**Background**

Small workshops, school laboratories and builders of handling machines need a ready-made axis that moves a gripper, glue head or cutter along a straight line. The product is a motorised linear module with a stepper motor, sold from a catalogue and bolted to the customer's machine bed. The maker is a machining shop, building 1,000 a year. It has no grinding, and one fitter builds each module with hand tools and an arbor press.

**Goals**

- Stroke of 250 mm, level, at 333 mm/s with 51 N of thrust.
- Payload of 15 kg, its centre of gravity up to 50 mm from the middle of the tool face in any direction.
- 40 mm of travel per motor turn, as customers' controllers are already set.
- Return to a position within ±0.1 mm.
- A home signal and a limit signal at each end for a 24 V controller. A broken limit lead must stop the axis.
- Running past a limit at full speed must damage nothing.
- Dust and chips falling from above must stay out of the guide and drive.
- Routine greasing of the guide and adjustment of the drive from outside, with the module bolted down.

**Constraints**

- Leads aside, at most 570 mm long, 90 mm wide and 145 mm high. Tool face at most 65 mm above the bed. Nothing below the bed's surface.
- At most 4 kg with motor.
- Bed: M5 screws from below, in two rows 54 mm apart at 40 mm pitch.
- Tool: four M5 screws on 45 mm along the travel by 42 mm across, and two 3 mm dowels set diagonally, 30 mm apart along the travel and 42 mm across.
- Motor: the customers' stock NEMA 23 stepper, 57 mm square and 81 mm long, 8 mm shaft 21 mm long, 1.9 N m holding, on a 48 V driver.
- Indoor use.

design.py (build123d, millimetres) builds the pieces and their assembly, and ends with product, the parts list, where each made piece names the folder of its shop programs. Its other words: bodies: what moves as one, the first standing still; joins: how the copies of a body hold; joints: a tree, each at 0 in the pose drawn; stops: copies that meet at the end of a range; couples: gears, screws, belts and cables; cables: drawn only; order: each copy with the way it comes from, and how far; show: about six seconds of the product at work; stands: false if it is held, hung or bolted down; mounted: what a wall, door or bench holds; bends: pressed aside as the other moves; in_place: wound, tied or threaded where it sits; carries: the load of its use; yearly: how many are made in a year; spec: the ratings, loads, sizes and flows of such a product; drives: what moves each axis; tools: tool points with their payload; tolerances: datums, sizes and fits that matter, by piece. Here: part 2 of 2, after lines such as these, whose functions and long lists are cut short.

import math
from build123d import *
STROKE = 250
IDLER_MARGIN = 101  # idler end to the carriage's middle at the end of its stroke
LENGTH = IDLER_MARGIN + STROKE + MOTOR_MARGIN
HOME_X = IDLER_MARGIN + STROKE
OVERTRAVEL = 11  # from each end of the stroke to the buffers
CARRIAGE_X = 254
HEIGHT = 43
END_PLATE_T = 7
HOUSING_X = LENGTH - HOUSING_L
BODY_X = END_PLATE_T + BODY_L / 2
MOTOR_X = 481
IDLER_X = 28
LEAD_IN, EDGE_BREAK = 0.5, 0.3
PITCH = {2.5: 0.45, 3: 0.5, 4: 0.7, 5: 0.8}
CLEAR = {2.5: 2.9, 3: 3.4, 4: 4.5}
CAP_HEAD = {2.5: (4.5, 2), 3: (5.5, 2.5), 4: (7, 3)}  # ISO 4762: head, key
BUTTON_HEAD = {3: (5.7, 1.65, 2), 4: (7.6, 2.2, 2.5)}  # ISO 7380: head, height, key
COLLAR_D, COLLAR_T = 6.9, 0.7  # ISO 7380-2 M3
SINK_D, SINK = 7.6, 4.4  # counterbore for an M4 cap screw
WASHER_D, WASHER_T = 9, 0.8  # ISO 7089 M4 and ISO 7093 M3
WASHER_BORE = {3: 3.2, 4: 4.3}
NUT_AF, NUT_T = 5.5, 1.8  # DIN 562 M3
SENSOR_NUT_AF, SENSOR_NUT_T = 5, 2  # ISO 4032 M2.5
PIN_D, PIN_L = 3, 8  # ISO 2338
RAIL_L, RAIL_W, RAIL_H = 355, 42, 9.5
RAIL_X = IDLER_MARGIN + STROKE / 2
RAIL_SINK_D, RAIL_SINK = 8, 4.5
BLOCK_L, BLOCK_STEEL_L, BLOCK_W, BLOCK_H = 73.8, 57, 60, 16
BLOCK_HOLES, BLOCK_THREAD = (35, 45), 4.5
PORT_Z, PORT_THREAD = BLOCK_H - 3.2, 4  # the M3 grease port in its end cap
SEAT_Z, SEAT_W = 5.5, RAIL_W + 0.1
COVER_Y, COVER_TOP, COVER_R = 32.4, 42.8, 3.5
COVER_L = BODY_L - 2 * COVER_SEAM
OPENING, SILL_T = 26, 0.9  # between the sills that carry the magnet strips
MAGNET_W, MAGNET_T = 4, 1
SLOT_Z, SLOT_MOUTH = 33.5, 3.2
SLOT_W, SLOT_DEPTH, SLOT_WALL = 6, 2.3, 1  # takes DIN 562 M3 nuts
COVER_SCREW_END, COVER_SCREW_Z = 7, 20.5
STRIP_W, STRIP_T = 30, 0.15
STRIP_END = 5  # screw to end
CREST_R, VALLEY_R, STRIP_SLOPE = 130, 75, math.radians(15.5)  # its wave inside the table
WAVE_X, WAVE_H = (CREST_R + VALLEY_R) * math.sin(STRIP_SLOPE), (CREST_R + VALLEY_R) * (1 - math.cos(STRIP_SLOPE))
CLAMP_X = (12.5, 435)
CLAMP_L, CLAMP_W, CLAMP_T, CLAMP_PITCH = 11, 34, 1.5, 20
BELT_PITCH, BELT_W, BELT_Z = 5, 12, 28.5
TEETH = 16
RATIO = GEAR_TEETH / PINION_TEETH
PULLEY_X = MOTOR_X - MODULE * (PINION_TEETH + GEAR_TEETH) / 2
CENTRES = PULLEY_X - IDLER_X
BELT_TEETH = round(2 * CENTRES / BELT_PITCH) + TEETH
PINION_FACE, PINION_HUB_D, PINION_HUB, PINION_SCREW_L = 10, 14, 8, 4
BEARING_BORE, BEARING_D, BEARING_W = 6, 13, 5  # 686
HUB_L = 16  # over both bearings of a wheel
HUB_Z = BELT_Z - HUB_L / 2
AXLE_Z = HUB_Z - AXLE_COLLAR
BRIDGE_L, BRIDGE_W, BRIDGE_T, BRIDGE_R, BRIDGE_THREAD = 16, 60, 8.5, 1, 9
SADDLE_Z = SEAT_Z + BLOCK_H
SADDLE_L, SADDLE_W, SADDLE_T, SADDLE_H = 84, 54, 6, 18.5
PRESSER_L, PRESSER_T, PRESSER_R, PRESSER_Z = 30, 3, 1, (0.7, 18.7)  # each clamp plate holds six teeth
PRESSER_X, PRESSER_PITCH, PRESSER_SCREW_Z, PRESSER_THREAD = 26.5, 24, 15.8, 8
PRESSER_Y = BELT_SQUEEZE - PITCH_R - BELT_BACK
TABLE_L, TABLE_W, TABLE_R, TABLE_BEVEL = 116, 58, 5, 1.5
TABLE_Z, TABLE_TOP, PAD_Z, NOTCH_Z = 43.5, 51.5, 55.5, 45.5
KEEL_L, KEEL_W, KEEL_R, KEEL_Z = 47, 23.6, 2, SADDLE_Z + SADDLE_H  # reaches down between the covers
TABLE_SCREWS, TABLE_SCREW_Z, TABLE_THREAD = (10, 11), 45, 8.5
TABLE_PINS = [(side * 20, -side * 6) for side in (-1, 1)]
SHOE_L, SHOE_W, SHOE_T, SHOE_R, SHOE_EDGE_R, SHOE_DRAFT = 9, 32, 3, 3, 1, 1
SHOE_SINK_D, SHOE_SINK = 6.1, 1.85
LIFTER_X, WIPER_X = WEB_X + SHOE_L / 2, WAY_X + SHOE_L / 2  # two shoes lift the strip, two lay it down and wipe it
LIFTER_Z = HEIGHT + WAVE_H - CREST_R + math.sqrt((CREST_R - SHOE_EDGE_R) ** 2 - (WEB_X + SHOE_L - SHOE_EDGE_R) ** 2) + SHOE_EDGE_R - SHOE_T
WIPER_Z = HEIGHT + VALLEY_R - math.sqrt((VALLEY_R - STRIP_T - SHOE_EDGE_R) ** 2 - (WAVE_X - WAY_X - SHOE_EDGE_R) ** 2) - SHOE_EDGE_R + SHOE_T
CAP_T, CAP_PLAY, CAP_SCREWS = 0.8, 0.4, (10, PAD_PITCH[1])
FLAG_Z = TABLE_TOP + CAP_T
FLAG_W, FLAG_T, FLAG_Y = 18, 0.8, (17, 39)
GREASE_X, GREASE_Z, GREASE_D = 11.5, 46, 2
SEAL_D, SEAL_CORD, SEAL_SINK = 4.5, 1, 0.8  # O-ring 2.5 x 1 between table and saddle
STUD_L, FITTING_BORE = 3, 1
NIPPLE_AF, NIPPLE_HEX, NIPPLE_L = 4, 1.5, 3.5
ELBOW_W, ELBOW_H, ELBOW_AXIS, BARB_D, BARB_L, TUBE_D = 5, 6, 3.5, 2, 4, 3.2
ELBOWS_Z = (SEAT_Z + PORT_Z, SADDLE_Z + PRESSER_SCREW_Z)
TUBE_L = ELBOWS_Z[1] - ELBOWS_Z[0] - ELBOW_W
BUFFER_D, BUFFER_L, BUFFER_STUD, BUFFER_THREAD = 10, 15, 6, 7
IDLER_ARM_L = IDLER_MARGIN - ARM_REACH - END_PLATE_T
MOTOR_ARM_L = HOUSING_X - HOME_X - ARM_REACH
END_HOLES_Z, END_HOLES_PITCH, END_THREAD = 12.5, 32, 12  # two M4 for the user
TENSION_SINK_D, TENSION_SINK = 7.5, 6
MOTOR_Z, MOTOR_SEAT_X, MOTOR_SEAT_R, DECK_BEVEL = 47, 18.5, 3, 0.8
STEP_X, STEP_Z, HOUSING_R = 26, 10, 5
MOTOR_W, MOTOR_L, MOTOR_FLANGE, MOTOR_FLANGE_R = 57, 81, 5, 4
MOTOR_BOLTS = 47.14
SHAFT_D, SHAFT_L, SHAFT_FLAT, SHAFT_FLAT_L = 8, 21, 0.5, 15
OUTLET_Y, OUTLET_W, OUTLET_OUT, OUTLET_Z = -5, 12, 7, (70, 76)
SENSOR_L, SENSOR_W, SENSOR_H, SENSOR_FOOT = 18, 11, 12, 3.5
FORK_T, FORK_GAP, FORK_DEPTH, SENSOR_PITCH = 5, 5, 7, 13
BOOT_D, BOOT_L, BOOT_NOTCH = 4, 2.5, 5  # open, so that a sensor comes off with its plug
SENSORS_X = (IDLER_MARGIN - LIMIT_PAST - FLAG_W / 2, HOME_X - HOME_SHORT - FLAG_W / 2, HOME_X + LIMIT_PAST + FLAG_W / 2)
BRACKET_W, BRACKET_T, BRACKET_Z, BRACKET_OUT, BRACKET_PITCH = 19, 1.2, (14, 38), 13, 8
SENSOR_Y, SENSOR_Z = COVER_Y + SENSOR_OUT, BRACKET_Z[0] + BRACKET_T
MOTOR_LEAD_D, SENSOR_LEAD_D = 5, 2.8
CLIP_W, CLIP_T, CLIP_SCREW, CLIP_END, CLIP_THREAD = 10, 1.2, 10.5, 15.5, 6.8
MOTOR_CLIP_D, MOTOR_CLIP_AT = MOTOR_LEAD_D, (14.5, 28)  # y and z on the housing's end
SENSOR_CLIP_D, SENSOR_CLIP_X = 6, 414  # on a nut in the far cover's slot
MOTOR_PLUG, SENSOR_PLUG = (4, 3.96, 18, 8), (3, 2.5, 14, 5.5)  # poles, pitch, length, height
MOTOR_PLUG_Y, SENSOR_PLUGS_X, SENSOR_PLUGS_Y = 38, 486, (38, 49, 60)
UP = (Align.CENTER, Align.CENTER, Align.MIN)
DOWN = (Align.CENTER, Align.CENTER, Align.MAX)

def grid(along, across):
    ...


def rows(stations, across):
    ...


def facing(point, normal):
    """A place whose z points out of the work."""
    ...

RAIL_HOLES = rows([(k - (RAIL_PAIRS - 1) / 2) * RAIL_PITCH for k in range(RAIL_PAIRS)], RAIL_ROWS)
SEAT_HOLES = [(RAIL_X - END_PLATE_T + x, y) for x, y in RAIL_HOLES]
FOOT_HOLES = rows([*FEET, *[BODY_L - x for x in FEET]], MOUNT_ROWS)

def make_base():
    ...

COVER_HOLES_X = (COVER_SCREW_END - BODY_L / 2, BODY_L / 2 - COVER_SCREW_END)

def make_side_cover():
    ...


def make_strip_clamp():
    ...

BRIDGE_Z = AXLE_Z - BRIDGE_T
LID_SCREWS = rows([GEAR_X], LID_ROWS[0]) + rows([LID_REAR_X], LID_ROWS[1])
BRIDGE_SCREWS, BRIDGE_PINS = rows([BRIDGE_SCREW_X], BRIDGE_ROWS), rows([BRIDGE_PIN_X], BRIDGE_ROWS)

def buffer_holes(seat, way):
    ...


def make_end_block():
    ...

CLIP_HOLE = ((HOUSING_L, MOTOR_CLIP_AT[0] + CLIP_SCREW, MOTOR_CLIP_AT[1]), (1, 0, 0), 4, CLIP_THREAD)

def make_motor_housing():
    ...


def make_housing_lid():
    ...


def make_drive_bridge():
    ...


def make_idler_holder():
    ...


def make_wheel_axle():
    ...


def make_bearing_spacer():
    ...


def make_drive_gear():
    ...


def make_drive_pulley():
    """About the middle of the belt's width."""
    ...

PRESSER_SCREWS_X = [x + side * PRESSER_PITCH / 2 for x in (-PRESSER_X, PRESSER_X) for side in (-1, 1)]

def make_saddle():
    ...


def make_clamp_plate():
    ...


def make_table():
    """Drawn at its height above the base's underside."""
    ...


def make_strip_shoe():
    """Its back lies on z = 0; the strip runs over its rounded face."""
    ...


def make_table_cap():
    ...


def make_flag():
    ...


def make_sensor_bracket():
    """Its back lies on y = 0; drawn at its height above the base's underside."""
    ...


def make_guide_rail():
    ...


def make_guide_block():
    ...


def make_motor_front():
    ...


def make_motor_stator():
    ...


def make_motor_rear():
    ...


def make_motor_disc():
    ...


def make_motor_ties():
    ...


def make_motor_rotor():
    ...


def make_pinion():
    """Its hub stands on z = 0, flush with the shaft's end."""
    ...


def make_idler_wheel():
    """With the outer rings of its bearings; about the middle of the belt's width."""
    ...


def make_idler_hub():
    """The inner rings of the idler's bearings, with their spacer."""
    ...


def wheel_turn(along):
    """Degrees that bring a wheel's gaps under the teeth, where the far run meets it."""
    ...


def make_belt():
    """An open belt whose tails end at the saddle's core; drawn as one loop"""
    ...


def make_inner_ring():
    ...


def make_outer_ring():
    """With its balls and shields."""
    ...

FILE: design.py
# ---- Bought: sealing band and magnets, cut from the roll
def make_cover_strip():
    """About the carriage's middle. The wave is elastic and travels with the table; it is drawn in one place"""
    ends = (CLAMP_X[0] - STRIP_END - CARRIAGE_X, CLAMP_X[1] + STRIP_END - CARRIAGE_X)
    with BuildPart() as strip:
        with BuildSketch(Plane.XZ):
            with BuildLine():
                for z in (0, STRIP_T):
                    turn_x, turn_z = WAVE_X - (VALLEY_R - z) * math.sin(STRIP_SLOPE), VALLEY_R - (VALLEY_R - z) * math.cos(STRIP_SLOPE)
                    Line((ends[0], z), (-WAVE_X, z))
                    RadiusArc((-WAVE_X, z), (-turn_x, turn_z), z - VALLEY_R)
                    RadiusArc((-turn_x, turn_z), (turn_x, turn_z), CREST_R + z)
                    RadiusArc((turn_x, turn_z), (WAVE_X, z), z - VALLEY_R)
                    Line((WAVE_X, z), (ends[1], z))
                for x in ends:
                    Line((x, 0), (x, STRIP_T))
            make_face()
        extrude(amount=STRIP_W / 2, both=True)
        with Locations(*rows([x - CARRIAGE_X for x in CLAMP_X], CLAMP_PITCH)):
            Hole(CLEAR[3] / 2)
    return strip.part


def make_magnet_strip():
    with BuildPart() as magnet:
        Box(COVER_L, MAGNET_W, MAGNET_T, align=DOWN)
    return magnet.part


# ---- Bought: small parts
def make_buffer():
    with BuildPart() as buffer:
        Cylinder(BUFFER_D / 2, BUFFER_L, align=UP)
        fillet(buffer.edges().group_by(Axis.Z)[-1], LEAD_IN)
        Cylinder(3 / 2, BUFFER_STUD, align=DOWN)
    return buffer.part


def make_grease_nipple():
    with BuildPart() as nipple:
        Cylinder(3 / 2, STUD_L, align=DOWN)
        extrude(key_socket(NIPPLE_AF, 0), amount=NIPPLE_HEX)
        Cylinder(3 / 2, NIPPLE_L, align=UP)
        with Locations((0, 0, NIPPLE_L)):
            CounterSinkHole(FITTING_BORE / 2, FITTING_BORE, counter_sink_angle=90)
    return nipple.part


def make_grease_elbow():
    """Its stud points down, its barb along +x; the body turns on the stud."""
    with BuildPart() as elbow:
        Box(ELBOW_W, ELBOW_W, ELBOW_H, align=UP)
        chamfer(elbow.edges().filter_by(Axis.Z), LEAD_IN)
        Cylinder(3 / 2, STUD_L, align=DOWN)
        with Locations(facing((0, 0, ELBOW_AXIS), (1, 0, 0))):
            Cylinder(BARB_D / 2, ELBOW_W / 2 + BARB_L, align=UP)
            Cylinder(FITTING_BORE / 2, ELBOW_W / 2 + BARB_L, align=UP, mode=Mode.SUBTRACT)
        with Locations((0, 0, ELBOW_AXIS + FITTING_BORE)):
            Cylinder(FITTING_BORE / 2 + 0.1, ELBOW_AXIS + FITTING_BORE + STUD_L, align=DOWN, mode=Mode.SUBTRACT)
    return elbow.part


def make_grease_tube():
    with BuildPart() as tube:
        Cylinder(TUBE_D / 2, TUBE_L, align=UP)
        Hole(BARB_D / 2)
    return tube.part


def make_grease_seal():
    with BuildPart() as seal:
        Torus((SEAL_D - SEAL_CORD) / 2, SEAL_CORD / 2)
    return seal.part


def make_sensor():
    with BuildPart() as sensor:
        Box(SENSOR_L, SENSOR_W, SENSOR_FOOT, align=UP)
        chamfer(sensor.edges().filter_by(Axis.X).group_by(Axis.Z)[0], BRACKET_T)
        with Locations((0, 0, SENSOR_FOOT)):
            Box(FORK_T, SENSOR_W, SENSOR_H - SENSOR_FOOT, align=UP)
        with Locations((0, 0, SENSOR_H)):
            Box(FORK_T, FORK_GAP, FORK_DEPTH, align=DOWN, mode=Mode.SUBTRACT)
        Cylinder(BOOT_D / 2, BOOT_L, align=DOWN)
        with GridLocations(SENSOR_PITCH, 0, 2, 1):
            Hole(CLEAR[2.5] / 2)
    return sensor.part


def make_clip(bore, size):
    """A P-clip, closed: its leg lies on z = 0 toward +x, the cable runs along y."""
    with BuildPart() as clip:
        with BuildSketch(Plane.XZ):
            Rectangle(CLIP_END, 2 * CLIP_T, align=(Align.MIN, Align.MIN))
            with Locations((0, CLIP_T + bore / 2)):
                Circle(bore / 2 + CLIP_T)
                Circle(bore / 2, mode=Mode.SUBTRACT)
        extrude(amount=CLIP_W / 2, both=True)
        fillet(clip.edges().filter_by(Axis.Z).group_by(Axis.X)[-1], 0.4 * CLIP_W)
        with Locations((CLIP_SCREW, 0)):
            Hole(CLEAR[size] / 2)
    return clip.part


def make_plug(poles, pitch, length, height):
    """Lying on z = 0; the lead enters at x = 0, the contacts face +x."""
    with BuildPart() as plug:
        with Locations((length / 2, 0)):
            Box(length, poles * pitch + 1, height, align=UP)
        chamfer(plug.edges().filter_by(Axis.X).group_by(Axis.Z)[0], height / 5)  # keys the plug
        with Locations((0.6 * length, 0, height)):
            Box(0.6 * length, pitch, height / 4, align=UP)  # latch
        with Locations(*[(length, (k - (poles - 1) / 2) * pitch, height / 2) for k in range(poles)]):
            Box(length, 0.6 * pitch, 0.6 * pitch, mode=Mode.SUBTRACT)
    return plug.part


def key_socket(across_flats, z):
    with BuildSketch(Plane.XY.offset(z)) as hexagon:
        RegularPolygon(across_flats / 2, 6, major_radius=False)
    return hexagon.sketch


def make_cap_screw(size, length):
    head, key = CAP_HEAD[size]
    with BuildPart() as screw:
        Cylinder(head / 2, size, align=UP)
        Cylinder(size / 2, length, align=DOWN)
        chamfer(screw.edges().group_by(Axis.Z)[0] + screw.edges().group_by(Axis.Z)[-1], 0.1 * size)
        extrude(key_socket(key, size), amount=-0.55 * size, mode=Mode.SUBTRACT)
    return screw.part


def make_button_screw(size, length):
    head, height, key = BUTTON_HEAD[size]
    with BuildPart() as screw:
        with BuildSketch(Plane.XZ):
            with BuildLine():
                Polyline((0.62 * key, height), (0, height), (0, -length), (0.4 * size, -length), (size / 2, 0.1 * size - length), (size / 2, 0), (head / 2, 0), (head / 2, 0.15 * height))
                RadiusArc((head / 2, 0.15 * height), (0.62 * key, height), -0.55 * head)
            make_face()
        revolve(axis=Axis.Z)
        extrude(key_socket(key, height), amount=-0.65 * height, mode=Mode.SUBTRACT)
    return screw.part


def make_collar_screw(length):
    """An M3 button screw with a collar."""
    with BuildPart() as screw:
        add(make_button_screw(3, length))
        Cylinder(COLLAR_D / 2, COLLAR_T, align=UP)
        extrude(key_socket(BUTTON_HEAD[3][2], COLLAR_T), amount=-0.1, mode=Mode.SUBTRACT)
    return screw.part


def make_dowel_pin():
    with BuildPart() as pin:
        Cylinder(PIN_D / 2, PIN_L, align=UP)
        chamfer(pin.edges().filter_by(GeomType.CIRCLE), EDGE_BREAK)
    return pin.part


def make_set_screw(size, length):
    with BuildPart() as screw:
        Cylinder(size / 2, length, align=DOWN)
        chamfer(screw.edges().group_by(Axis.Z)[0], 0.12 * size)
        extrude(key_socket(size / 2, 0), amount=-size / 2, mode=Mode.SUBTRACT)
    return screw.part


def make_washer(size):
    with BuildPart() as washer:
        Cylinder(WASHER_D / 2, WASHER_T, align=UP)
        Hole(WASHER_BORE[size] / 2)
    return washer.part


def make_sensor_nut():
    with BuildPart() as nut:
        extrude(key_socket(SENSOR_NUT_AF, 0), amount=SENSOR_NUT_T)
        Hole(2.5 / 2)
    return nut.part


def make_slot_nut():
    with BuildPart() as nut:
        Box(NUT_AF, NUT_AF, NUT_T, align=UP)
        chamfer(nut.edges().filter_by(Plane.XY), EDGE_BREAK)
        Hole(3 / 2)
    return nut.part


if __name__ == "__main__":
    m4x10, m4x12, m25x8, collar_screw = make_cap_screw(4, 10), make_cap_screw(4, 12), make_cap_screw(2.5, 8), make_collar_screw(6)
    m3x4, m3x6, m3x8 = make_button_screw(3, 4), make_button_screw(3, 6), make_button_screw(3, 8)
    cover, strip_clamp, clamp_plate, bracket, axle, shoe = make_side_cover(), make_strip_clamp(), make_clamp_plate(), make_sensor_bracket(), make_wheel_axle(), make_strip_shoe()
    motor_washer, axle_washer, pinion_screw, pin = make_washer(4), make_washer(3), make_set_screw(4, PINION_SCREW_L), make_dowel_pin()
    nut, sensor_nut, buffer, sensor, sensor_plug = make_slot_nut(), make_sensor_nut(), make_buffer(), make_sensor(), make_plug(*SENSOR_PLUG)
    inner_ring, outer_ring, magnet, elbow = make_inner_ring(), make_outer_ring(), make_magnet_strip(), make_grease_elbow()
    body, housing, motor = Location((END_PLATE_T, 0, 0)), Location((HOUSING_X, 0, 0)), Location((MOTOR_X, 0, MOTOR_Z))
    pinion, bridge = Location((MOTOR_X, 0, MOTOR_Z - SHAFT_L)), Location((PULLEY_X, 0, BRIDGE_Z))
    table, saddle = Location((CARRIAGE_X, 0, 0)), Location((CARRIAGE_X, 0, SADDLE_Z))
    bearings = [Location((PULLEY_X, 0, z)) for z in (HUB_Z, HUB_Z + HUB_L - BEARING_W)]
    buffers = [facing(*hole[:2]) for hole in buffer_holes(END_PLATE_T + IDLER_ARM_L, 1) + buffer_holes(HOUSING_X - MOTOR_ARM_L, -1)]
    shoes = [Location((side * x, 0, z), (turn, 0, 0)) for x, z, turn in ((LIFTER_X, LIFTER_Z, 0), (WIPER_X, WIPER_Z, 180)) for side in (-1, 1)]
    elbows = [Plane((BLOCK_L / 2, 0, z), (0, 0, way), (1, 0, 0)).location for z, way in zip(ELBOWS_Z, (1, -1))]
    slot_places = [x + side * BRACKET_PITCH / 2 for x in SENSORS_X for side in (-1, 1)]
    sensor_places = [x + side * SENSOR_PITCH / 2 for x in SENSORS_X for side in (-1, 1)]
    assembly = Compound(children=[
        body * make_base(),  # Base-1
        Location((RAIL_X, 0, SEAT_Z)) * make_guide_rail(),  # Guide rail-1
        *[body * Location((x, y, SEAT_Z + RAIL_H - RAIL_SINK)) * m4x10 for x, y in SEAT_HOLES],  # Rail screw
        Location((0, 0, 0)) * make_end_block(),  # End block-1
        housing * make_motor_housing(),  # Motor housing-1
        *[body * facing((x, y, SINK), (0, 0, -1)) * m4x10 for x, y in FOOT_HOLES],  # Foot screw
        *[place * buffer for place in buffers],  # Buffer
        Location((IDLER_X, 0, SEAT_Z)) * make_idler_holder(),  # Idler holder-1
        facing((TENSION_SINK, 0, END_HOLES_Z), (-1, 0, 0)) * m4x12,  # Tension screw-1
        bridge * make_drive_bridge(),  # Drive bridge-1
        *[bridge * facing((x, y, SINK), (0, 0, -1)) * m4x12 for x, y in BRIDGE_SCREWS],  # Bridge screw
        *[bridge * Location((x, y, BRIDGE_T - PIN_L / 2)) * pin for x, y in BRIDGE_PINS],  # Bridge pin
        *[Location((x, 0, AXLE_Z)) * axle for x in (IDLER_X, PULLEY_X)],  # Wheel axle
        *[Location((x, 0, HUB_Z + HUB_L)) * axle_washer for x in (IDLER_X, PULLEY_X)],  # Axle washer
        *[Location((x, 0, HUB_Z + HUB_L + WASHER_T)) * m3x6 for x in (IDLER_X, PULLEY_X)],  # Axle screw
        Location((IDLER_X, 0, BELT_Z)) * make_idler_hub(),  # Idler hub-1
        Location((IDLER_X, 0, BELT_Z), (0, 0, wheel_turn(0))) * make_idler_wheel(),  # Idler wheel-1
        *[place * inner_ring for place in bearings],  # Drive bearing inner ring
        *[place * outer_ring for place in bearings],  # Drive bearing outer ring
        Location((PULLEY_X, 0, HUB_Z + BEARING_W)) * make_bearing_spacer(),  # Bearing spacer-1
        Location((PULLEY_X, 0, HUB_Z)) * make_drive_gear(),  # Drive gear-1
        Location((PULLEY_X, 0, BELT_Z), (0, 0, wheel_turn(CENTRES))) * make_drive_pulley(),  # Drive pulley-1
        housing * Location((0, 0, STEP_Z)) * make_housing_lid(),  # Housing lid-1
        *[housing * facing((x, y, STEP_Z), (0, 0, -1)) * m3x6 for x, y in LID_SCREWS],  # Lid screw
        motor * make_motor_front(),  # Motor front cap-1
        motor * make_motor_stator(),  # Motor stator-1
        motor * make_motor_rear(),  # Motor rear cap-1
        motor * Location((0, 0, MOTOR_L)) * make_motor_disc(),  # Motor rear disc-1
        motor * Location((0, 0, MOTOR_L)) * make_motor_ties(),  # Motor tie heads-1
        motor * make_motor_rotor(),  # Motor rotor-1
        *[motor * Location((x, y, MOTOR_FLANGE)) * motor_washer for x, y in grid(MOTOR_BOLTS, MOTOR_BOLTS)],  # Motor washer
        *[motor * Location((x, y, MOTOR_FLANGE + WASHER_T)) * m4x12 for x, y in grid(MOTOR_BOLTS, MOTOR_BOLTS)],  # Motor screw
        pinion * make_pinion(),  # Pinion-1
        pinion * facing((SHAFT_D / 2 - SHAFT_FLAT + PINION_SCREW_L, 0, PINION_HUB / 2), (1, 0, 0)) * pinion_screw,  # Pinion set screw-1
        pinion * facing((0, SHAFT_D / 2 + PINION_SCREW_L, PINION_HUB / 2), (0, 1, 0)) * pinion_screw,  # Pinion set screw-2
        Location((IDLER_X, 0, BELT_Z - BELT_W / 2)) * make_belt(),  # Timing belt-1
        Location((CARRIAGE_X, 0, SEAT_Z)) * make_guide_block(),  # Guide block-1
        saddle * make_saddle(),  # Saddle-1
        *[saddle * Location((x, y, SADDLE_T)) * m4x10 for x, y in grid(*BLOCK_HOLES)],  # Block screw
        *[saddle * Location((x, PRESSER_Y, 0), (90, 0, 0)) * clamp_plate for x in (-PRESSER_X, PRESSER_X)],  # Clamp plate
        *[saddle * facing((x, PRESSER_Y - PRESSER_T, PRESSER_SCREW_Z), (0, -1, 0)) * m3x8 for x in PRESSER_SCREWS_X],  # Clamp screw
        *[table * place * elbow for place in elbows],  # Grease elbow
        table * Location((BLOCK_L / 2 + ELBOW_AXIS, 0, ELBOWS_Z[0] + ELBOW_W / 2)) * make_grease_tube(),  # Grease tube-1
        table * Location((GREASE_X, 0, KEEL_Z - SEAL_SINK / 2)) * make_grease_seal(),  # Grease seal-1
        table * facing((GREASE_X, TABLE_W / 2, GREASE_Z), (0, 1, 0)) * make_grease_nipple(),  # Grease nipple-1
        table * make_table(),  # Table-1
        *[table * Location((x, y, KEEL_Z - PIN_L / 2)) * pin for x, y in TABLE_PINS],  # Table pin
        *[table * Location((x, y, TABLE_SCREW_Z)) * m4x12 for x, y in grid(*TABLE_SCREWS)],  # Table screw
        *[table * place * shoe for place in shoes],  # Strip shoe
        *[table * place * Location((0, 0, SHOE_T - SHOE_SINK)) * m3x6 for place in shoes],  # Shoe screw
        table * Location((0, 0, TABLE_TOP)) * make_table_cap(),  # Table cap-1
        table * Location((0, 0, FLAG_Z)) * make_flag(),  # Flag-1
        *[table * Location((x, y, FLAG_Z + FLAG_T * (y > 0))) * m3x8 for x, y in grid(*CAP_SCREWS)],  # Cap screw
        *[Location((BODY_X, 0, 0), (0, 0, turn)) * cover for turn in (180, 0)],  # Side cover
        *[Location((x, y, HEIGHT)) * magnet for x, y in rows([BODY_X], OPENING + MAGNET_W)],  # Magnet strip
        *[facing((BODY_X + x, y, COVER_SCREW_Z), (0, y, 0)) * collar_screw for x, y in rows(COVER_HOLES_X, 2 * COVER_Y)],  # Cover screw
        Location((CARRIAGE_X, 0, HEIGHT)) * make_cover_strip(),  # Cover strip-1
        *[Location((x, 0, HEIGHT + STRIP_T), (0, 0, turn)) * strip_clamp for x, turn in zip(CLAMP_X, (0, 180))],  # Strip clamp
        *[Location((x, y, HEIGHT + STRIP_T + CLAMP_T)) * collar_screw for x, y in rows(CLAMP_X, CLAMP_PITCH)],  # Strip screw
        *[Location((x, COVER_Y - SLOT_WALL, SLOT_Z), (90, 0, 0)) * nut for x in [*slot_places, SENSOR_CLIP_X]],  # Slot nut
        *[Location((x, COVER_Y, 0)) * bracket for x in SENSORS_X],  # Sensor bracket
        *[facing((x, COVER_Y + BRACKET_T, SLOT_Z), (0, 1, 0)) * m3x4 for x in slot_places],  # Bracket screw
        *[Location((x, SENSOR_Y, SENSOR_Z)) * sensor for x in SENSORS_X],  # Sensor
        *[Location((x, SENSOR_Y, SENSOR_Z + SENSOR_FOOT)) * m25x8 for x in sensor_places],  # Sensor screw
        *[Location((x, SENSOR_Y, BRACKET_Z[0] - SENSOR_NUT_T)) * sensor_nut for x in sensor_places],  # Sensor nut
        Plane((LENGTH, *MOTOR_CLIP_AT), (0, 1, 0), (1, 0, 0)).location * make_clip(MOTOR_CLIP_D, 4),  # Motor lead clip-1
        housing * facing(*CLIP_HOLE[:2]) * Location((0, 0, 2 * CLIP_T)) * make_button_screw(4, 8),  # Clip screw-1
        Plane((SENSOR_CLIP_X, COVER_Y, SLOT_Z - CLIP_SCREW), (0, 0, 1), (0, 1, 0)).location * make_clip(SENSOR_CLIP_D, 3),  # Sensor lead clip-1
        facing((SENSOR_CLIP_X, COVER_Y + 2 * CLIP_T, SLOT_Z), (0, 1, 0)) * make_button_screw(3, 5),  # Sensor clip screw-1
        Location((LENGTH + CLIP_T + MOTOR_CLIP_D / 2, MOTOR_PLUG_Y, 0), (0, 0, 90)) * make_plug(*MOTOR_PLUG),  # Motor plug-1
        *[Location((SENSOR_PLUGS_X, y, 0)) * sensor_plug for y in SENSOR_PLUGS_Y],  # Sensor plug
    ])


# ---- The product
def copies(name, *numbers):
    """All copies up to one number, or the ones listed."""
    return [f"{name}-{k}" for k in (range(1, numbers[0] + 1) if len(numbers) == 1 else numbers)]


def made(name, material, finish):
    return {name: {"folder": name.lower().replace(" ", "_"), "material": material, "finish": finish}}


def unit(name, material, finish, grams, **more):
    return {"bought": name, "material": material, "finish": finish, "grams": grams, **more}


def thread(size, start, end, male=False):
    return {"male": male, "d": size, "pitch": PITCH[size], "from": list(start), "to": list(end)}


def stud(length):
    return [thread(3, (0, 0, -length), (0, 0, 0), male=True)]


def put(names, way, travel=30, **more):
    return {"put": names, "from": list(way), "travel": travel, **more}


GUIDE = f"profile rail and carriage, wide miniature 15, long block MGW15H, {RAIL_L} long, 8.9 kN"
MOTOR = "NEMA 23 stepper motor, 57 x 81, shaft 8 x 21 with flat, 2.8 A, 1.9 N m"
IDLER = "toothed idler pulley HTD 5M, 16 teeth, 12 mm belt, bore 6, on two ball bearings"
MOTOR_CASE = ["Motor front cap-1", "Motor stator-1", "Motor rear cap-1", "Motor rear disc-1", "Motor tie heads-1"]
ABOVE, BELOW, NEAR, FAR, LEFT, RIGHT = (0, 0, 1), (0, 0, -1), (0, -1, 0), (0, 1, 0), (-1, 0, 0), (1, 0, 0)
TRAVEL = (IDLER_MARGIN - OVERTRAVEL - CARRIAGE_X, HOME_X + OVERTRAVEL - CARRIAGE_X)
COVERED_SCREWS = [k + 1 for k, (x, _) in enumerate(RAIL_HOLES) if abs(RAIL_X + x - CARRIAGE_X) < BLOCK_L / 2 + RAIL_SINK_D]
MOTOR_LEAD_X = LENGTH + CLIP_T + MOTOR_CLIP_D / 2


def sensor_lead(x, lane, in_clip, plug_y):
    """Down from the sensor, along the base in its lane (y, z), through the clip to its plug."""
    y, z = COVER_Y + CLIP_T + SENSOR_CLIP_D / 2 + in_clip[0], SLOT_Z - CLIP_SCREW + in_clip[1]
    return {"d": SENSOR_LEAD_D, "finish": "black rubber", "through": [
        ["frame", [x, SENSOR_Y, SENSOR_Z - BOOT_L], BELOW], ["frame", [x + 12, *lane], RIGHT], ["frame", [SENSOR_CLIP_X - 38, *lane], RIGHT],
        ["frame", [SENSOR_CLIP_X - CLIP_W / 2, y, z], RIGHT], ["frame", [SENSOR_CLIP_X + CLIP_W / 2, y, z], RIGHT],
        ["frame", [SENSOR_PLUGS_X, plug_y, SENSOR_PLUG[3] / 2], RIGHT]]}


product = {
    "name": "GMP65 belt-driven linear module with stepper motor",
    "yearly": 1000,
    "pieces": {
        **made("Base", "aluminium 6063-T6", "anodised aluminium"),
        **made("Side cover", "aluminium 6063-T6", "anodised aluminium"),
        **made("Strip clamp", "steel DC01", "blackened steel"),
        **made("End block", "aluminium 6061-T6", "anodised aluminium"),
        **made("Motor housing", "aluminium 6061-T6", "anodised aluminium"),
        **made("Housing lid", "aluminium 5052-H32", "anodised aluminium"),
        **made("Drive bridge", "aluminium 6061-T6", "anodised aluminium"),
        **made("Drive gear", "steel C45", "blackened steel"),
        **made("Drive pulley", "aluminium 6061-T6", "anodised aluminium"),
        **made("Idler holder", "aluminium 6061-T6", "anodised aluminium"),
        **made("Wheel axle", "alloy steel 42CrMo4", "blackened steel"),
        **made("Bearing spacer", "brass C360", "brass"),
        **made("Saddle", "aluminium 6061-T6", "anodised aluminium"),
        **made("Clamp plate", "aluminium 5052-H32", "anodised aluminium"),
        **made("Table", "aluminium 6061-T6", "anodised aluminium"),
        **made("Strip shoe", "acetal (POM)", "black plastic"),
        **made("Table cap", "aluminium 5052-H32", "#121212 anodised aluminium"),
        **made("Flag", "steel DC01", "blackened steel"),
        **made("Sensor bracket", "aluminium 5052-H32", "anodised aluminium"),
        "Guide rail": unit(GUIDE, "bearing steel", "ground steel", round(2.86 * RAIL_L)),
        "Guide block": unit(GUIDE, "bearing steel", "ground steel", 215, threads=[
            *[thread(4, (x, y, BLOCK_H), (x, y, BLOCK_H - BLOCK_THREAD)) for x, y in grid(*BLOCK_HOLES)], thread(3, (BLOCK_L / 2, 0, PORT_Z), (BLOCK_L / 2 - PORT_THREAD, 0, PORT_Z))]),
        "Motor front cap": unit(MOTOR, "die-cast aluminium", "black paint", 75),
        "Motor stator": unit(MOTOR, "laminated steel", "black paint", 580),
        "Motor rear cap": unit(MOTOR, "die-cast aluminium", "black paint", 65),
        "Motor rear disc": unit(MOTOR, "PET", "white plastic", 1),
        "Motor tie heads": unit(MOTOR, "steel", "zinc steel", 0.8),  # four screws through the stack
        "Motor rotor": unit(MOTOR, "steel", "ground steel", 300),
        "Pinion": unit("spur gear module 1, 17 teeth, face 10, bore 8, with hub, teeth hardened", "steel C45", "blackened steel", 19,
                       threads=[thread(4, (x * SHAFT_D / 2, y * SHAFT_D / 2, PINION_HUB / 2), (x * PINION_HUB_D / 2, y * PINION_HUB_D / 2, PINION_HUB / 2)) for x, y in ((1, 0), (0, 1))]),
        "Idler wheel": unit(IDLER, "aluminium 6061", "aluminium", 15),
        "Idler hub": unit(IDLER, "bearing steel", "ground steel", 3),
        "Timing belt": unit(f"timing belt HTD 5M, 12 wide, glass cord, {BELT_TEETH * BELT_PITCH} long", "rubber", "black rubber", 38, flexible=True),  # open, cut from the roll
        "Drive bearing inner ring": {"bought": "BEARING 686"},
        "Drive bearing outer ring": {"bought": "BEARING 686"},
        "Cover strip": unit("sealing band for linear modules, hardened magnetic stainless steel, 30 x 0.15, cut to length, ends punched", "stainless steel 420", "#4b4b4d steel", 15, flexible=True),
        "Magnet strip": unit("self-adhesive rubber magnet strip 4 x 1", "ferrite magnet in rubber", "black rubber", 6.2),
        "Buffer": unit("urethane buffer 10 x 15, 90 Shore A, with M3 stud", "TPU", "#c98a2b plastic", 2, threads=stud(BUFFER_STUD)),
        "Grease nipple": unit("grease nipple M3, funnel type for a needle nozzle", "brass", "brass", 0.4, threads=stud(STUD_L)),
        "Grease elbow": unit("miniature swivel barb elbow M3, for tube 3.2 x 2", "brass", "nickel", 1.2, threads=stud(STUD_L)),
        "Grease tube": unit("polyurethane tube 3.2 x 2", "TPU", "clear", 0.1, flexible=True, tube=TUBE_D),
        "Grease seal": unit("O-ring 2.5 x 1 NBR", "rubber NBR", "black rubber", 0.01),
        "Sensor": unit("slotted photoelectric switch, 5 mm gap, 5 to 24 V 15 mA, NPN 100 mA, with lead", "PBT-GF30", "black plastic", 3),
        "Motor lead clip": unit("nylon P-clip 5 mm, 10 wide, M4, black", "pa6", "black plastic", 0.6, flexible=True),
        "Sensor lead clip": unit("nylon P-clip 6 mm, 10 wide, M3, black", "pa6", "black plastic", 0.6, flexible=True),
        "Motor plug": unit("keyed cable plug, 4 poles at 3.96, 250 V 7 A", "pa6", "white plastic", 2.5),
        "Sensor plug": unit("keyed cable plug, 3 poles at 2.5, 250 V 3 A", "pa6", "black plastic", 0.8),
        "Slot nut": unit("square nut DIN 562 M3", "steel", "zinc steel", 0.3, threads=[thread(3, (0, 0, 0), (0, 0, NUT_T))]),
        "Axle washer": unit("large washer ISO7093 M3, 9 x 0.8", "steel", "zinc steel", 0.3),
        "Tension screw": unit("self-locking cap screw ISO 4762 M4 x 12 with nylon patch", "steel", "nickel", 1.9, threads=[thread(4, (0, 0, -12), (0, 0, 0), male=True)]),
        "Motor washer": {"bought": "ISO7089 M4", "finish": "zinc steel"},
        **{name: unit("button head screw with collar ISO 7380-2 M3 x 6", "steel", "nickel", 0.6, threads=stud(6)) for name in ("Cover screw", "Strip screw")},
        **{name: {"bought": f"ISO2338 {PIN_D}x{PIN_L}"} for name in ("Bridge pin", "Table pin")},
        **{name: {"bought": size, "finish": "nickel"} for size, names in {
            "ISO4762 M2.5x8": ["Sensor screw"], "ISO4762 M4x10": ["Rail screw", "Foot screw", "Block screw"], "ISO4762 M4x12": ["Table screw", "Motor screw", "Bridge screw"],
            "ISO7380 M3x4": ["Bracket screw"], "ISO7380 M3x5": ["Sensor clip screw"], "ISO7380 M3x6": ["Lid screw", "Axle screw", "Shoe screw"], "ISO7380 M3x8": ["Clamp screw", "Cap screw"],
            "ISO7380 M4x8": ["Clip screw"], "ISO4032 M2.5": ["Sensor nut"], "ISO4026 M4x4": ["Pinion set screw"]}.items() for name in names},
    },
    "bodies": {
        "frame": ["Base-1"],
        "carriage": [
            "Guide block-1", "Saddle-1", "Table-1", "Table cap-1", "Flag-1", "Grease nipple-1", "Grease seal-1", "Grease tube-1", *copies("Grease elbow", 2),
            *copies("Block screw", 4), *copies("Table screw", 4), *copies("Table pin", 2), *copies("Cap screw", 4),
            *copies("Clamp plate", 2), *copies("Clamp screw", 4), *copies("Strip shoe", 4), *copies("Shoe screw", 4)],
        "pulley": ["Drive gear-1", "Drive pulley-1", *copies("Drive bearing outer ring", 2)],
        "rotor": ["Motor rotor-1", "Pinion-1", *copies("Pinion set screw", 2)],
        "idler": ["Idler wheel-1"],
    },

    "joins": [
        ["Wheel axle-1", "Idler holder-1", "press"],
        ["Wheel axle-2", "Drive bridge-1", "press"],
        ["Drive gear-1", "Drive pulley-1", "press"],
        *[[name, "Drive gear-1", "glue"] for name in copies("Drive bearing outer ring", 2)],  # anaerobic retaining compound, cured with the inner rings clamped on the axle
        *[[name, "Motor housing-1", "press"] for name in copies("Bridge pin", 2)],
        *[[name, "Saddle-1", "press"] for name in copies("Table pin", 2)],
        *[["Grease tube-1", name, "press"] for name in copies("Grease elbow", 2)],
        *[[f"Magnet strip-{k}", f"Side cover-{k}", "glue"] for k in (1, 2)],
        *[["Cover strip-1", name, "magnet"] for name in copies("Magnet strip", 2)],
    ],
    "joints": [
        {"name": "X", "type": "slide", "on": "frame", "moves": "carriage", "at": [CARRIAGE_X, 0, SADDLE_Z], "axis": RIGHT, "range": TRAVEL},
        {"name": "pulley", "type": "hinge", "on": "frame", "moves": "pulley", "at": [PULLEY_X, 0, BELT_Z], "axis": ABOVE},
        {"name": "motor", "type": "hinge", "on": "frame", "moves": "rotor", "at": [MOTOR_X, 0, MOTOR_Z], "axis": ABOVE},
        {"name": "idler", "type": "hinge", "on": "frame", "moves": "idler", "at": [IDLER_X, 0, BELT_Z], "axis": ABOVE},
    ],
    "stops": [{"joint": "X", "at": TRAVEL[0], "between": ["Saddle-1", "Buffer-1"]}, {"joint": "X", "at": TRAVEL[1], "between": ["Saddle-1", "Buffer-3"]}],
    "couples": [
        {"follows": "pulley", "drive": "X", "ratio": 360 / (TEETH * BELT_PITCH), "between": ["Saddle-1", "Drive pulley-1"], "belt": "Timing belt-1"},
        {"follows": "motor", "drive": "pulley", "ratio": -RATIO, "between": ["Pinion-1", "Drive gear-1"]},
        {"follows": "idler", "drive": "X", "ratio": 360 / (TEETH * BELT_PITCH), "between": ["Saddle-1", "Idler wheel-1"], "belt": "Timing belt-1"},
    ],
    "bends": [["Cover strip-1", name] for name in ["Table-1", *copies("Strip shoe", 4), *copies("Shoe screw", 4), *copies("Table screw", 4), *copies("Table pin", 2)]],
    # At 2.8 A peak in microsteps the motor holds 1.34 N m: 200 N on the belt, whose working pull is 216 N, so the motor stalls before a tooth jumps.
    # At 500 rpm, which is 333 mm/s, it pulls out near 0.9 N m on 48 V: 120 N at the table after losses, for the rated 51 N.
    # That stops 15 kg in 8.5 of the 10 mm between a limit and the buffers. Unbraked, they squash 3.2 mm, with 4.6 of rail left.
    "drives": [{"joint": "X", "by": ["Motor stator-1", "Motor rotor-1"], "rated": 51, "peak": 200, "speed": 333, "brake": False}],
    "tools": [{"on": "Table-1", "at": [CARRIAGE_X, 0, PAD_Z], "payload_kg": 15}],
    "carries": [{"on": ["Table-1"], "newtons": 150}],
    "stands": False,  # in use it is bolted to a machine's bed by the 18 M5 threads of its base
    "mounted": ["Base-1"],
    "tolerances": {"Drive gear": {"features": [{"at": [0, 0, HUB_L / 2], "size": "JS7"}]}},  # the bearings' seat is drawn in the middle of F7
    # The module holds no board; both rails come from the machine's cabinet, whose emergency stop cuts the driver's supply.
    # Motor rail: 48 V DC, fused at 4 A, to a microstepping chopper driver of 2.8 A peak a phase; A+, A-, B+, B- reach the motor by its 4 x 0.5 mm2 lead and plug.
    # Sensor rail: 24 V DC, fused at 0.5 A; plus, 0 V and signal reach each sensor by its 3 x 0.14 mm2 lead and plug.
    # Sensors 1 and 3 feed the controller's limit inputs and conduct while lit, so a broken lead stops the axis; sensor 2 feeds its home input.
    "cables": [
        {"d": MOTOR_LEAD_D, "finish": "black rubber", "through": [
            ["frame", [MOTOR_X + (MOTOR_W + OUTLET_OUT) / 2, OUTLET_Y, MOTOR_Z + OUTLET_Z[0]], BELOW],
            ["frame", [MOTOR_LEAD_X, MOTOR_CLIP_AT[0], MOTOR_CLIP_AT[1] + CLIP_W], BELOW],
            ["frame", [MOTOR_LEAD_X, MOTOR_CLIP_AT[0], MOTOR_CLIP_AT[1] - CLIP_W / 2], BELOW],
            ["frame", [MOTOR_LEAD_X, MOTOR_CLIP_AT[0] + 20, MOTOR_PLUG[3] / 2], FAR],
            ["frame", [MOTOR_LEAD_X, MOTOR_PLUG_Y, MOTOR_PLUG[3] / 2], FAR]]},
        sensor_lead(SENSORS_X[0], (34.5, 1.5), (-1.4, -0.8), SENSOR_PLUGS_Y[0]),
        sensor_lead(SENSORS_X[1], (39, 1.5), (1.4, -0.8), SENSOR_PLUGS_Y[2]),
        sensor_lead(SENSORS_X[2], (39, 4.5), (0, 1.6), SENSOR_PLUGS_Y[1]),
    ],
    # Set screws, and the screws of guide, carriage, axles, bridge and motor, go in with medium thread locker; the gears are greased.
    # The tension screw draws against the belt, and its nylon patch locks it. It is set to 130 N a span, from outside, and so again in service.
    # The gears' mesh is set at assembly, with the belt tensioned: the motor is slid in to 0.02 of backlash at the tightest tooth, and screwed tight.
    # In service the motor's screws are eased before the belt is slackened, and the mesh is set again afterwards.
    "order": [
        {"put": ["Base-1"]},
        put(["Guide rail-1", "Guide block-1"], ABOVE),
        put([name for name in copies("Rail screw", len(RAIL_HOLES)) if name not in copies("Rail screw", *COVERED_SCREWS)], ABOVE),
        put(copies("Rail screw", *COVERED_SCREWS), ABOVE, aside={"Guide block-1": [-100, 0, 0]}),
        {"group": "tensioner", "steps": [
            {"put": ["Idler holder-1"]}, put(["Wheel axle-1"], ABOVE), put(["Idler wheel-1", "Idler hub-1"], ABOVE), put(["Axle washer-1"], ABOVE), put(["Axle screw-1"], ABOVE)]},
        put(["@tensioner"], ABOVE, 50),
        {"group": "idler end", "steps": [{"put": ["End block-1"]}, put(copies("Buffer", 1, 2), RIGHT)]},
        put(["@idler end"], LEFT, 60),
        {"group": "wheel", "steps": [
            {"put": ["Drive gear-1"]},
            put(["Drive pulley-1"], BELOW),
            put(["Drive bearing inner ring-2", "Drive bearing outer ring-2"], BELOW),
            put(["Bearing spacer-1"], BELOW),
            put(["Drive bearing inner ring-1", "Drive bearing outer ring-1"], BELOW)]},
        {"group": "bridge", "steps": [{"put": ["Drive bridge-1"]}, put(["Wheel axle-2"], ABOVE), put(["@wheel"], ABOVE), put(["Axle washer-2"], ABOVE), put(["Axle screw-2"], ABOVE)]},
        {"group": "motor end", "steps": [
            {"put": ["Motor housing-1"]}, put(copies("Buffer", 3, 4), LEFT), put(copies("Bridge pin", 2), BELOW), put(["@bridge"], BELOW, 50), put(copies("Bridge screw", 2), BELOW)]},
        put(["@motor end"], RIGHT, 40),
        put(copies("Foot screw", len(FOOT_HOLES)), BELOW),
        put(["Grease elbow-1"], RIGHT),
        put(["Grease tube-1"], ABOVE),
        {"group": "slide", "steps": [{"put": ["Saddle-1"]}, put(copies("Table pin", 2), ABOVE), put(["Grease elbow-2"], RIGHT)]},
        put(["@slide"], ABOVE),
        put(copies("Block screw", 4), ABOVE),
        {"put": ["Timing belt-1"], "in_place": "threaded"},
        put(copies("Clamp plate", 2), ABOVE),
        put(copies("Clamp screw", 4), NEAR),
        put(["Tension screw-1"], LEFT),
        {"group": "drive", "steps": [{"put": [*MOTOR_CASE, "Motor rotor-1"]}, put(["Pinion-1"], BELOW), put(["Pinion set screw-1"], RIGHT), put(["Pinion set screw-2"], FAR)]},
        put(["@drive"], ABOVE, 40),
        put(copies("Motor washer", 4), ABOVE, 85),
        put(copies("Motor screw", 4), ABOVE, 90),
        put(["Housing lid-1"], BELOW),
        put(copies("Lid screw", 4), BELOW),
        {"group": "near side", "steps": [{"put": ["Side cover-1"]}, put(["Magnet strip-1"], ABOVE)]},
        {"group": "far side", "steps": [{"put": ["Side cover-2"]}, put(["Magnet strip-2"], ABOVE), *[put([name], LEFT, COVER_L) for name in copies("Slot nut", 7)[::-1]]]},
        put(["@near side"], NEAR),
        put(["@far side"], FAR),
        put(copies("Cover screw", 1, 3), NEAR),
        put(copies("Cover screw", 2, 4), FAR),
        put(["Grease seal-1"], ABOVE),
        {"group": "top", "steps": [
            {"put": ["Table-1"]}, put(copies("Strip shoe", 1, 2), ABOVE), put(copies("Shoe screw", 1, 2), ABOVE),
            put(copies("Strip shoe", 3, 4), BELOW), put(copies("Shoe screw", 3, 4), BELOW), put(["Grease nipple-1"], FAR)]},
        put(["@top"], ABOVE),
        put(copies("Table screw", 4), ABOVE),
        {"put": ["Cover strip-1"], "in_place": "threaded"},
        put(copies("Strip clamp", 2), ABOVE),
        put(copies("Strip screw", 4), ABOVE),
        put(["Table cap-1"], ABOVE),
        put(["Flag-1"], ABOVE, 40),
        put(copies("Cap screw", 4), ABOVE),
        *[{"group": f"switch {k}", "steps": [
            {"put": [f"Sensor bracket-{k}"]}, put([f"Sensor-{k}"], ABOVE),
            put(copies("Sensor screw", 2 * k - 1, 2 * k), ABOVE), put(copies("Sensor nut", 2 * k - 1, 2 * k), BELOW)]} for k in (1, 2, 3)],
        *[put([f"@switch {k}"], FAR) for k in (1, 2, 3)],
        put(copies("Bracket screw", 6), FAR),
        put(["Motor lead clip-1"], RIGHT),
        put(["Clip screw-1"], RIGHT),
        put(["Sensor lead clip-1"], FAR),
        put(["Sensor clip screw-1"], FAR),
        put(["Motor plug-1", *copies("Sensor plug", 3)], ABOVE),
    ],
    "show": [
        {"move": {"X": HOME_X - CARRIAGE_X}, "seconds": 1},
        {"move": {"X": IDLER_MARGIN - CARRIAGE_X}, "seconds": 1.6},
        {"move": {"X": IDLER_MARGIN + STROKE / 3 - CARRIAGE_X}, "seconds": 0.8},
        {"move": {"X": IDLER_MARGIN + 2 * STROKE / 3 - CARRIAGE_X}, "seconds": 0.8},
        {"move": {"X": HOME_X - CARRIAGE_X}, "seconds": 0.8},
        {"move": {"X": 0}, "seconds": 1},
    ],
    "spec": {
        "grams": 3000,
        "volts": 48,
        "mates": [["Motor housing-1", "NEMA 23"]],
        "work": [{"drive": "motor", "by": "motor", "out": "X", "travel": STROKE, "newtons": 51, "rated": 900}],
        "flows": [{"of": "grease", "bar": 3, "bore": FITTING_BORE, "in": [CARRIAGE_X + GREASE_X, TABLE_W / 2 + NIPPLE_HEX, GREASE_Z], "out": [CARRIAGE_X + BLOCK_L / 2 - STUD_L, 0, ELBOWS_Z[0]]}],
        "loads": [{"on": "Table-1", "newtons": 150, "way": BELOW, "at": [CARRIAGE_X, 0, PAD_Z]}],
    },
}
